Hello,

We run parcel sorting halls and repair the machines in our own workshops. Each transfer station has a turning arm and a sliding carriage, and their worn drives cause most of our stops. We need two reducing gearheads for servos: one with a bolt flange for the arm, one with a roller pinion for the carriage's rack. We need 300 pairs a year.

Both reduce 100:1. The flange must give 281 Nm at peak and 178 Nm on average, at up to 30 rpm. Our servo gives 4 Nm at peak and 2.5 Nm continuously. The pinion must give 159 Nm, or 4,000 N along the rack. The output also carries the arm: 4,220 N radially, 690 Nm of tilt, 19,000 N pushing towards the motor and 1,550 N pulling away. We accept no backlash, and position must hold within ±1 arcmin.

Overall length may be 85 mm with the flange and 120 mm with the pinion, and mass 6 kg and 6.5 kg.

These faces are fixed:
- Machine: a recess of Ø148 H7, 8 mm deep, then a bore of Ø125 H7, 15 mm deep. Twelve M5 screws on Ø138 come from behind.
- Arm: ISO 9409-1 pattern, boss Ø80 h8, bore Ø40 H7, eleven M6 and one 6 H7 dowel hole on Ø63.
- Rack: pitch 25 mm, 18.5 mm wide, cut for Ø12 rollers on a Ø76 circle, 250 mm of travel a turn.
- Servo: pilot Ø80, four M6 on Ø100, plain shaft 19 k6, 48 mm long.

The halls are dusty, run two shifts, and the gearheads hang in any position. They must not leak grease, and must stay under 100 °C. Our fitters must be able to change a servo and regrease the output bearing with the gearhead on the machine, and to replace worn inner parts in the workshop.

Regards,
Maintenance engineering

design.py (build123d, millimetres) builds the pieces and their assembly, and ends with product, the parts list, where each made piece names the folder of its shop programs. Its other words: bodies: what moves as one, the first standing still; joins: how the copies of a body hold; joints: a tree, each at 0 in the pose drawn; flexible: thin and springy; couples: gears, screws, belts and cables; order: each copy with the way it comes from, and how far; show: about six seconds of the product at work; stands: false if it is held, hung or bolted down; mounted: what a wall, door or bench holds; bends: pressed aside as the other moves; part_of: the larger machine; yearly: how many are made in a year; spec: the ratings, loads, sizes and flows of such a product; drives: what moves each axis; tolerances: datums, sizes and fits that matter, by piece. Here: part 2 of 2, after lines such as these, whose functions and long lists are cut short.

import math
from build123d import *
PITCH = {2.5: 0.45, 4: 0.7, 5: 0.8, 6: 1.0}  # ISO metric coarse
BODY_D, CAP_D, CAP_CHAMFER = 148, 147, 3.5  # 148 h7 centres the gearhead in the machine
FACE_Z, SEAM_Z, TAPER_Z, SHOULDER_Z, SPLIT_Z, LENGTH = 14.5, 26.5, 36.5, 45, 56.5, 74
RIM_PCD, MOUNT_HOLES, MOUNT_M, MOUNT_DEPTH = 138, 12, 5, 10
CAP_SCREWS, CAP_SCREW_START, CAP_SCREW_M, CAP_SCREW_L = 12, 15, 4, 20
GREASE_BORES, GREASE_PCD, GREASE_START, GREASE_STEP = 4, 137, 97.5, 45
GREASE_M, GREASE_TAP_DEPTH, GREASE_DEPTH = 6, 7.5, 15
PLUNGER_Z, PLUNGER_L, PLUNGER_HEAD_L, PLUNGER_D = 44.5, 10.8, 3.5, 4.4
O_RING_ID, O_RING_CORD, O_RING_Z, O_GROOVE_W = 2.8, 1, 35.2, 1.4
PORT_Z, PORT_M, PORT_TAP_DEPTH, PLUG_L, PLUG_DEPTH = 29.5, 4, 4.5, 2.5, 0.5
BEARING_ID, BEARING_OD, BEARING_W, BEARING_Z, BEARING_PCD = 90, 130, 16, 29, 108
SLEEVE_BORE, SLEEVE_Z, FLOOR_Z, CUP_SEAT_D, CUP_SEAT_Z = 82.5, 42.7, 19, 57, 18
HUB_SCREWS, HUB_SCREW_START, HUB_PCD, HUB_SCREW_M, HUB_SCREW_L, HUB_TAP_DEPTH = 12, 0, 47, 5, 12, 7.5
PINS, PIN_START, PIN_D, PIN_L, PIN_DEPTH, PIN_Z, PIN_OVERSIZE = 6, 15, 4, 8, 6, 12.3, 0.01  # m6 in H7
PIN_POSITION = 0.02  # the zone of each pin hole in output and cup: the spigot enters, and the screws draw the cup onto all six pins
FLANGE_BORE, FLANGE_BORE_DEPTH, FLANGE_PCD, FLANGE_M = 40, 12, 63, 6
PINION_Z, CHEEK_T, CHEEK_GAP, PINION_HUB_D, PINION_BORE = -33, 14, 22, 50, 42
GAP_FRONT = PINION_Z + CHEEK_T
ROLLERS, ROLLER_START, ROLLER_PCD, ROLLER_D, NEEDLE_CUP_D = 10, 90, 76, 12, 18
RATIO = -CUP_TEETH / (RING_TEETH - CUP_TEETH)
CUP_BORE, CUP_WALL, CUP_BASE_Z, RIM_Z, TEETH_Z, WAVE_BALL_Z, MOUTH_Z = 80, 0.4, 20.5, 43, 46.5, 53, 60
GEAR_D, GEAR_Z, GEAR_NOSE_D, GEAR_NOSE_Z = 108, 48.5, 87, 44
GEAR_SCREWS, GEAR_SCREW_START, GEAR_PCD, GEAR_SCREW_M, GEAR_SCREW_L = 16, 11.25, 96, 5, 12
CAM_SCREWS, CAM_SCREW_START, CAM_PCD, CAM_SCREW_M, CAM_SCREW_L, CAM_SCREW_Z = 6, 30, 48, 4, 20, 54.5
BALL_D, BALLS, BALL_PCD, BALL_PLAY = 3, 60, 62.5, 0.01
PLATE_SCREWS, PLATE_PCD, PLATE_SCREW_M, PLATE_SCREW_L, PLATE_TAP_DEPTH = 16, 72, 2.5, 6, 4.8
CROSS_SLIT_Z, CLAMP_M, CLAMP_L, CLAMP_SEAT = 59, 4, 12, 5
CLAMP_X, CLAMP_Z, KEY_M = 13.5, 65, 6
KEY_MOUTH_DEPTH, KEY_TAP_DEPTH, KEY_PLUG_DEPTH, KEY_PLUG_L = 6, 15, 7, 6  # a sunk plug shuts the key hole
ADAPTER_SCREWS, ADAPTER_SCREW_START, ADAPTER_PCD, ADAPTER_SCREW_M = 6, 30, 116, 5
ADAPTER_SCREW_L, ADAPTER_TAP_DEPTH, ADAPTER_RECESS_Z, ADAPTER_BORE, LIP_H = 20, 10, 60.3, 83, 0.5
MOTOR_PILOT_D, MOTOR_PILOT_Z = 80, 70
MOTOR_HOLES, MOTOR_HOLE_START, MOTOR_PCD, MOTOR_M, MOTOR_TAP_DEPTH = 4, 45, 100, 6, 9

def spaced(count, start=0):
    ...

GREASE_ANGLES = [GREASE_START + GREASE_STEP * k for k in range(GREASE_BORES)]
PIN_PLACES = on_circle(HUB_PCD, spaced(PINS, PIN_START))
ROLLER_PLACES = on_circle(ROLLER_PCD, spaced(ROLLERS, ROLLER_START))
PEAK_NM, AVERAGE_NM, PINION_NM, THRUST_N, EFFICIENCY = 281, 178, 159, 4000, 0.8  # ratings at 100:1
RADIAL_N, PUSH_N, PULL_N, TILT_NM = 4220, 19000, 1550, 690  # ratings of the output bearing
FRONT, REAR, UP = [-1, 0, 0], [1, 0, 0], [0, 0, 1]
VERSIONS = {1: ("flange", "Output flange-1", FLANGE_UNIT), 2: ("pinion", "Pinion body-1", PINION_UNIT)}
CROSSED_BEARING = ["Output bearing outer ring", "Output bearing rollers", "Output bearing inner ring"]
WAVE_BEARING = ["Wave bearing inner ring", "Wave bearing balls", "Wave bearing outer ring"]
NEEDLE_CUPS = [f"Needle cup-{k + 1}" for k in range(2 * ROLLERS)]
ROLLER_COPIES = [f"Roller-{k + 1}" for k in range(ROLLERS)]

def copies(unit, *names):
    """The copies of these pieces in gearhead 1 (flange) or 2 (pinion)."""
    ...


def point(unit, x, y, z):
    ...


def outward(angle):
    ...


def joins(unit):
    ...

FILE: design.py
def order(unit):
    name, output, _ = VERSIONS[unit]
    put = lambda way, travel, *names: {"put": copies(unit, *names), "from": way, "travel": travel}
    balls = copies(unit, "Thrust ball")
    rollers = [{"put": [cup], "path": [[-CHEEK_T - 4, 0, 0], [30 * v for v in outward(angle)]]} for cup, angle in zip(NEEDLE_CUPS, spaced(ROLLERS, ROLLER_START))]
    rollers += [{"put": ROLLER_COPIES, "from": FRONT, "travel": 55}, {"put": NEEDLE_CUPS[ROLLERS:], "from": FRONT, "travel": 20}]
    plungers = zip(copies(unit, "Grease plunger"), copies(unit, "Plunger O-ring"))
    groups = [f"{name} plunger {k + 1}" for k in range(GREASE_BORES)]
    return [
        {"group": f"{name} cap", "steps": [{"put": copies(unit, "Bearing cap")}, put(FRONT, 10, "Output seal case", "Output seal lip")]},
        # the cap goes on from the rear, so that the seal's lip meets its land back first, over a chamfer
        {"group": f"{name} output", "steps": [{"put": [output]}, *(rollers if name == "pinion" else []), put(REAR, 40, "Drive pin"),
                                              {"put": [f"@{name} cap"], "from": REAR, "travel": 35}, put(REAR, 25, *CROSSED_BEARING),
                                              put(REAR, 10, "Retaining ring"), {"put": copies(unit, "Cap sealant"), "in_place": "poured"}]},
        {"group": f"{name} wave generator", "steps": [{"put": copies(unit, "Cam")}, put(REAR, 20, *WAVE_BEARING)]},
        *[{"group": group, "steps": [{"put": [plunger]}, {"put": [o_ring], "from": FRONT, "travel": 5}]} for group, (plunger, o_ring) in zip(groups, plungers)],
        {"put": copies(unit, "Housing"), "from": UP, "travel": 30},
        *[{"put": [plug], "from": outward(angle), "travel": 10} for plug, angle in zip(copies(unit, "Grease plug"), GREASE_ANGLES)],
        {"put": [f"@{name} output"], "from": FRONT, "travel": 25},
        put(REAR, 40, "Cap screw"),
        put(REAR, 45, "Flexible cup"),
        put(REAR, 50, "Cup retainer"),
        put(REAR, 55, "Retainer screw"),
        # the first balls are laid in grease against the raceway's shoulder; the lead-in of the coupling's flange closes their channel
        *[{"put": balls[k:BALLS:2], "from": REAR, "travel": 35} for k in (0, 1)],
        put(REAR, 35, "Input coupling"),
        # the second lie between that flange and the retainer's bore, all within the mouth of the plate's raceway
        *[{"put": balls[BALLS + k::2], "from": REAR, "travel": 40} for k in (0, 1)],
        put(REAR, 40, "Retainer plate"),
        put(REAR, 40, "Plate screw"),
        put(REAR, 30, "Ring gear"),  # ring gear and wave generator are those of the cup's matched set
        put(REAR, 30, "Gear screw"),
        {"put": [f"@{name} wave generator"], "from": REAR, "travel": 35},  # greased, and turned as it is eased into the cup
        put(REAR, 40, "Cam screw"),
        put(UP, 80, "Clamp screw"),
        {"put": copies(unit, "Adapter sealant"), "in_place": "poured"},
        put(REAR, 20, "Motor adapter"),
        put(REAR, 30, "Adapter screw"),
        put(UP, 20, "Key hole plug"),
        *[{"put": [f"@{group}"], "from": REAR, "travel": 45} for group in groups],
        put(REAR, 10, "Motor gasket"),
    ]


def servo_move(degrees, seconds):
    """Both inputs turn until their outputs stand at this angle."""
    # The rollers are idle, and turn only where a rack touches them
    inputs = {f"{name} input": RATIO * degrees for name, _, _ in VERSIONS.values()}
    return {"move": {**inputs, **{f"roller {k + 1}": -degrees for k in range(ROLLERS)}}, "seconds": seconds}


def made(folder, material, finish, **more):
    return {"folder": folder, "material": material, "finish": finish, **more}


def pin_holes(z):
    """The tolerances of the holes for the drive pins, which pass the plane at z."""
    return {"features": [{"at": [x, y, z], "d": PIN_D, "size": "H7", "position": PIN_POSITION} for x, y in PIN_PLACES]}


def adapter_pilots():
    """The tolerances of the two bores that centre the motor on the ring gear."""
    return {"features": [{"at": [0, 0, SPLIT_Z + 1], "d": GEAR_D, "size": "JS7"}, {"at": [0, 0, MOTOR_PILOT_Z + 1], "d": MOTOR_PILOT_D, "size": "H7"}]}


def screw(m, length, finish="blackened steel"):
    return {"bought": f"ISO4762 M{m}x{length}", "finish": finish}


ALLOY = "alloy steel 42CrMo4"
# The press on its seat takes 0.008 of the crossed roller bearing's clearance, and so gives it a light preload.
CROSSED = {"bought": "crossed roller bearing CRBH9016, 90 x 130 x 16, one-piece rings, clearance 0 to 0.005", "material": "bearing steel 100Cr6", "finish": "steel"}
FLEXIBLE = {"bought": "flexible ball bearing 3E812, 60 x 80 x 13", "material": "bearing steel 100Cr6", "finish": "steel"}
SEAL = "metal-cased radial shaft seal 101 x 121 x 5, NBR"  # a size that the seal maker supplies to order
SEALANT = {"bought": "RTV silicone flange sealant", "material": "silicone", "finish": "grey rubber"}

product = {
    "name": "Harmonic gearhead reducer 148, 100:1, with flange and with roller pinion",
    "yearly": 300,
    # Gear set, bearings and plunger bores are filled with grease, which is not among the pieces
    "pieces": {
        "Housing": made("housing", ALLOY, "blackened steel"),
        "Bearing cap": made("bearing_cap", ALLOY, "blackened steel"),
        "Output flange": made("output_flange", ALLOY, "blackened steel"),
        "Pinion body": made("pinion_body", ALLOY, "nickel"),
        "Roller": made("roller", "bearing steel 100Cr6", "polished steel"),
        "Flexible cup": made("flexible_cup", ALLOY, "steel", flexible=True),
        "Cup retainer": made("cup_retainer", "case-hardening steel 16MnCr5", "steel"),
        "Retainer plate": made("retainer_plate", "bearing steel 100Cr6", "steel"),
        "Input coupling": made("input_coupling", ALLOY, "steel"),
        "Cam": made("cam", "steel C45", "steel"),
        "Ring gear": made("ring_gear", "ductile iron", "steel"),
        "Motor adapter": made("motor_adapter", "aluminium 6061-T6", "aluminium"),
        "Grease plunger": made("grease_plunger", "free-cutting steel 11SMnPb30", "blackened steel", threads=[
            {"male": True, "d": GREASE_M, "pitch": PITCH[GREASE_M], "from": [0, 0, PLUNGER_Z], "to": [0, 0, PLUNGER_Z - PLUNGER_HEAD_L]}]),
        "Motor gasket": made("motor_gasket", "rubber NBR", "black rubber"),
        "Output bearing outer ring": {**CROSSED, "grams": 400},
        "Output bearing rollers": {**CROSSED, "grams": 110},
        "Output bearing inner ring": {**CROSSED, "grams": 240},
        "Wave bearing inner ring": {**FLEXIBLE, "grams": 35},
        "Wave bearing balls": {**FLEXIBLE, "grams": 38},
        "Wave bearing outer ring": {**FLEXIBLE, "grams": 44},
        "Output seal case": {"bought": SEAL, "material": "steel DC01", "finish": "blackened steel", "grams": 28},
        "Output seal lip": {"bought": SEAL, "material": "rubber NBR", "finish": "black rubber", "grams": 3},
        "Retaining ring": {"bought": "bevelled snap ring for shaft 90, 3 x 5.6, free bore 86", "material": "spring steel", "finish": "blackened steel", "flexible": True, "grams": 37},
        "Drive pin": {"bought": f"ISO2338 {PIN_D}x{PIN_L}", "finish": "steel"},
        "Key hole plug": {"bought": f"ISO4026 M{KEY_M}x{KEY_PLUG_L}", "finish": "blackened steel"},  # coated with thread sealant
        "Grease plug": {"bought": f"ISO4026 M{PORT_M}x{PLUG_L}", "finish": "blackened steel"},  # coated with thread sealant
        "Needle cup": {"bought": "drawn cup needle bearing BK1214-RS, closed end, sealed, 12 x 18 x 14", "material": "steel", "finish": "steel", "grams": 12},
        "Thrust ball": {"bought": f"BALL {BALL_D}"},
        "Plunger O-ring": {"bought": f"ORING {O_RING_ID}x{O_RING_CORD}", "material": "rubber NBR"},
        "Cap sealant": SEALANT,
        "Adapter sealant": SEALANT,
        "Cap screw": screw(CAP_SCREW_M, CAP_SCREW_L),
        "Retainer screw": screw(HUB_SCREW_M, HUB_SCREW_L),
        "Plate screw": screw(PLATE_SCREW_M, PLATE_SCREW_L),
        "Clamp screw": screw(CLAMP_M, CLAMP_L),
        "Cam screw": screw(CAM_SCREW_M, CAM_SCREW_L),
        "Gear screw": screw(GEAR_SCREW_M, GEAR_SCREW_L),
        "Adapter screw": screw(ADAPTER_SCREW_M, ADAPTER_SCREW_L, "steel"),
    },
    # Balls and rollers orbit at about half the speed of their races; each set is listed with one of them
    # The wave bearing's outer ring creeps round with the cup, but is listed with the cam, whose oval it keeps
    "bodies": {
        "frame": ["Housing-1", "Housing-2"],  # two separate gearheads, each bolted to its own machine
        **{f"{name} output": [output, *(NEEDLE_CUPS if name == "pinion" else []), *copies(
            unit, "Output bearing inner ring", "Retaining ring", "Drive pin", "Flexible cup",
            "Cup retainer", "Retainer screw", "Thrust ball", "Retainer plate", "Plate screw")]
           for unit, (name, output, _) in VERSIONS.items()},
        **{f"{name} input": copies(unit, "Input coupling", "Clamp screw", "Cam", "Cam screw", *WAVE_BEARING)
           for unit, (name, _, _) in VERSIONS.items()},
        **{f"roller {k + 1}": [copy] for k, copy in enumerate(ROLLER_COPIES)},
    },
    "joins": [*joins(1), *joins(2), *[[cup, "Pinion body-1", "press"] for cup in NEEDLE_CUPS]],
    "joints": [
        *[{"name": f"{name} {end}", "type": "hinge", "on": "frame", "moves": f"{name} {end}", "at": point(unit, 0, 0, z), "axis": REAR}
          for unit, (name, _, _) in VERSIONS.items() for end, z in (("output", BEARING_Z), ("input", WAVE_BALL_Z))],
        *[{"name": f"roller {k + 1}", "type": "hinge", "on": "pinion output", "moves": f"roller {k + 1}", "at": point(2, x, y, GAP_FRONT + CHEEK_GAP / 2), "axis": REAR}
          for k, (x, y) in enumerate(ROLLER_PLACES)],
    ],
    # The wave generator springs the cup into the fixed ring gear, on which it rolls back two teeth a turn.
    "couples": [{"follows": f"{name} output", "drive": f"{name} input", "ratio": 1 / RATIO, "between": copies(unit, "Flexible cup", "Wave bearing outer ring")}
                for unit, (name, _, _) in VERSIONS.items()],
    "bends": [copies(unit, "Flexible cup", "Wave bearing outer ring") for unit in VERSIONS],
    "drives": [],  # sold without a motor
    "tolerances": {"Flexible cup": pin_holes(CUP_SEAT_Z + 1), **{output: pin_holes(CUP_SEAT_Z - 1) for output in ("Output flange", "Pinion body")},
                   "Motor adapter": adapter_pilots()},
    "order": [*order(1), *order(2)],
    "show": [servo_move(90, 1), servo_move(180, 1), servo_move(-180, 2.5), servo_move(0, 1.5)],
    "stands": False,
    "mounted": ["Housing-1", "Housing-2"],
    "part_of": "servo axis of a machine",
    "spec": {
        "size": [LENGTH - PINION_Z, None, BODY_D],
        "grams": 5200 + 5800,
        "mates": [["Output flange-1", f"PCD {FLANGE_PCD}"], *[[f"Housing-{unit}", f"PCD {RIM_PCD}"] for unit in VERSIONS],
                  *[[f"Motor adapter-{unit}", f"PCD {MOTOR_PCD}"] for unit in VERSIONS]],
        "loads": [{"joint": "flange output", "newton_metres": PEAK_NM}, {"joint": "pinion output", "newton_metres": PINION_NM},
                  {"on": "Output flange-1", "newtons": RADIAL_N, "way": [0, 0, -1], "at": point(1, 0, 0, BEARING_Z - 1000 * TILT_NM / RADIAL_N)},
                  {"on": "Output flange-1", "newtons": PUSH_N, "way": REAR}, {"on": "Output flange-1", "newtons": PULL_N, "way": FRONT},
                  {"on": "Roller-1", "newtons": THRUST_N, "way": [0, -1, 0], "at": point(2, *ROLLER_PLACES[0], GAP_FRONT + CHEEK_GAP / 2)}],
        "work": [{"drive": "flange input", "by": "motor", "out": "flange output", "travel": 360 / -RATIO,
                  "newtons": 1000 * AVERAGE_NM, "rated": 1000 * AVERAGE_NM / -RATIO / EFFICIENCY}],
    },
}
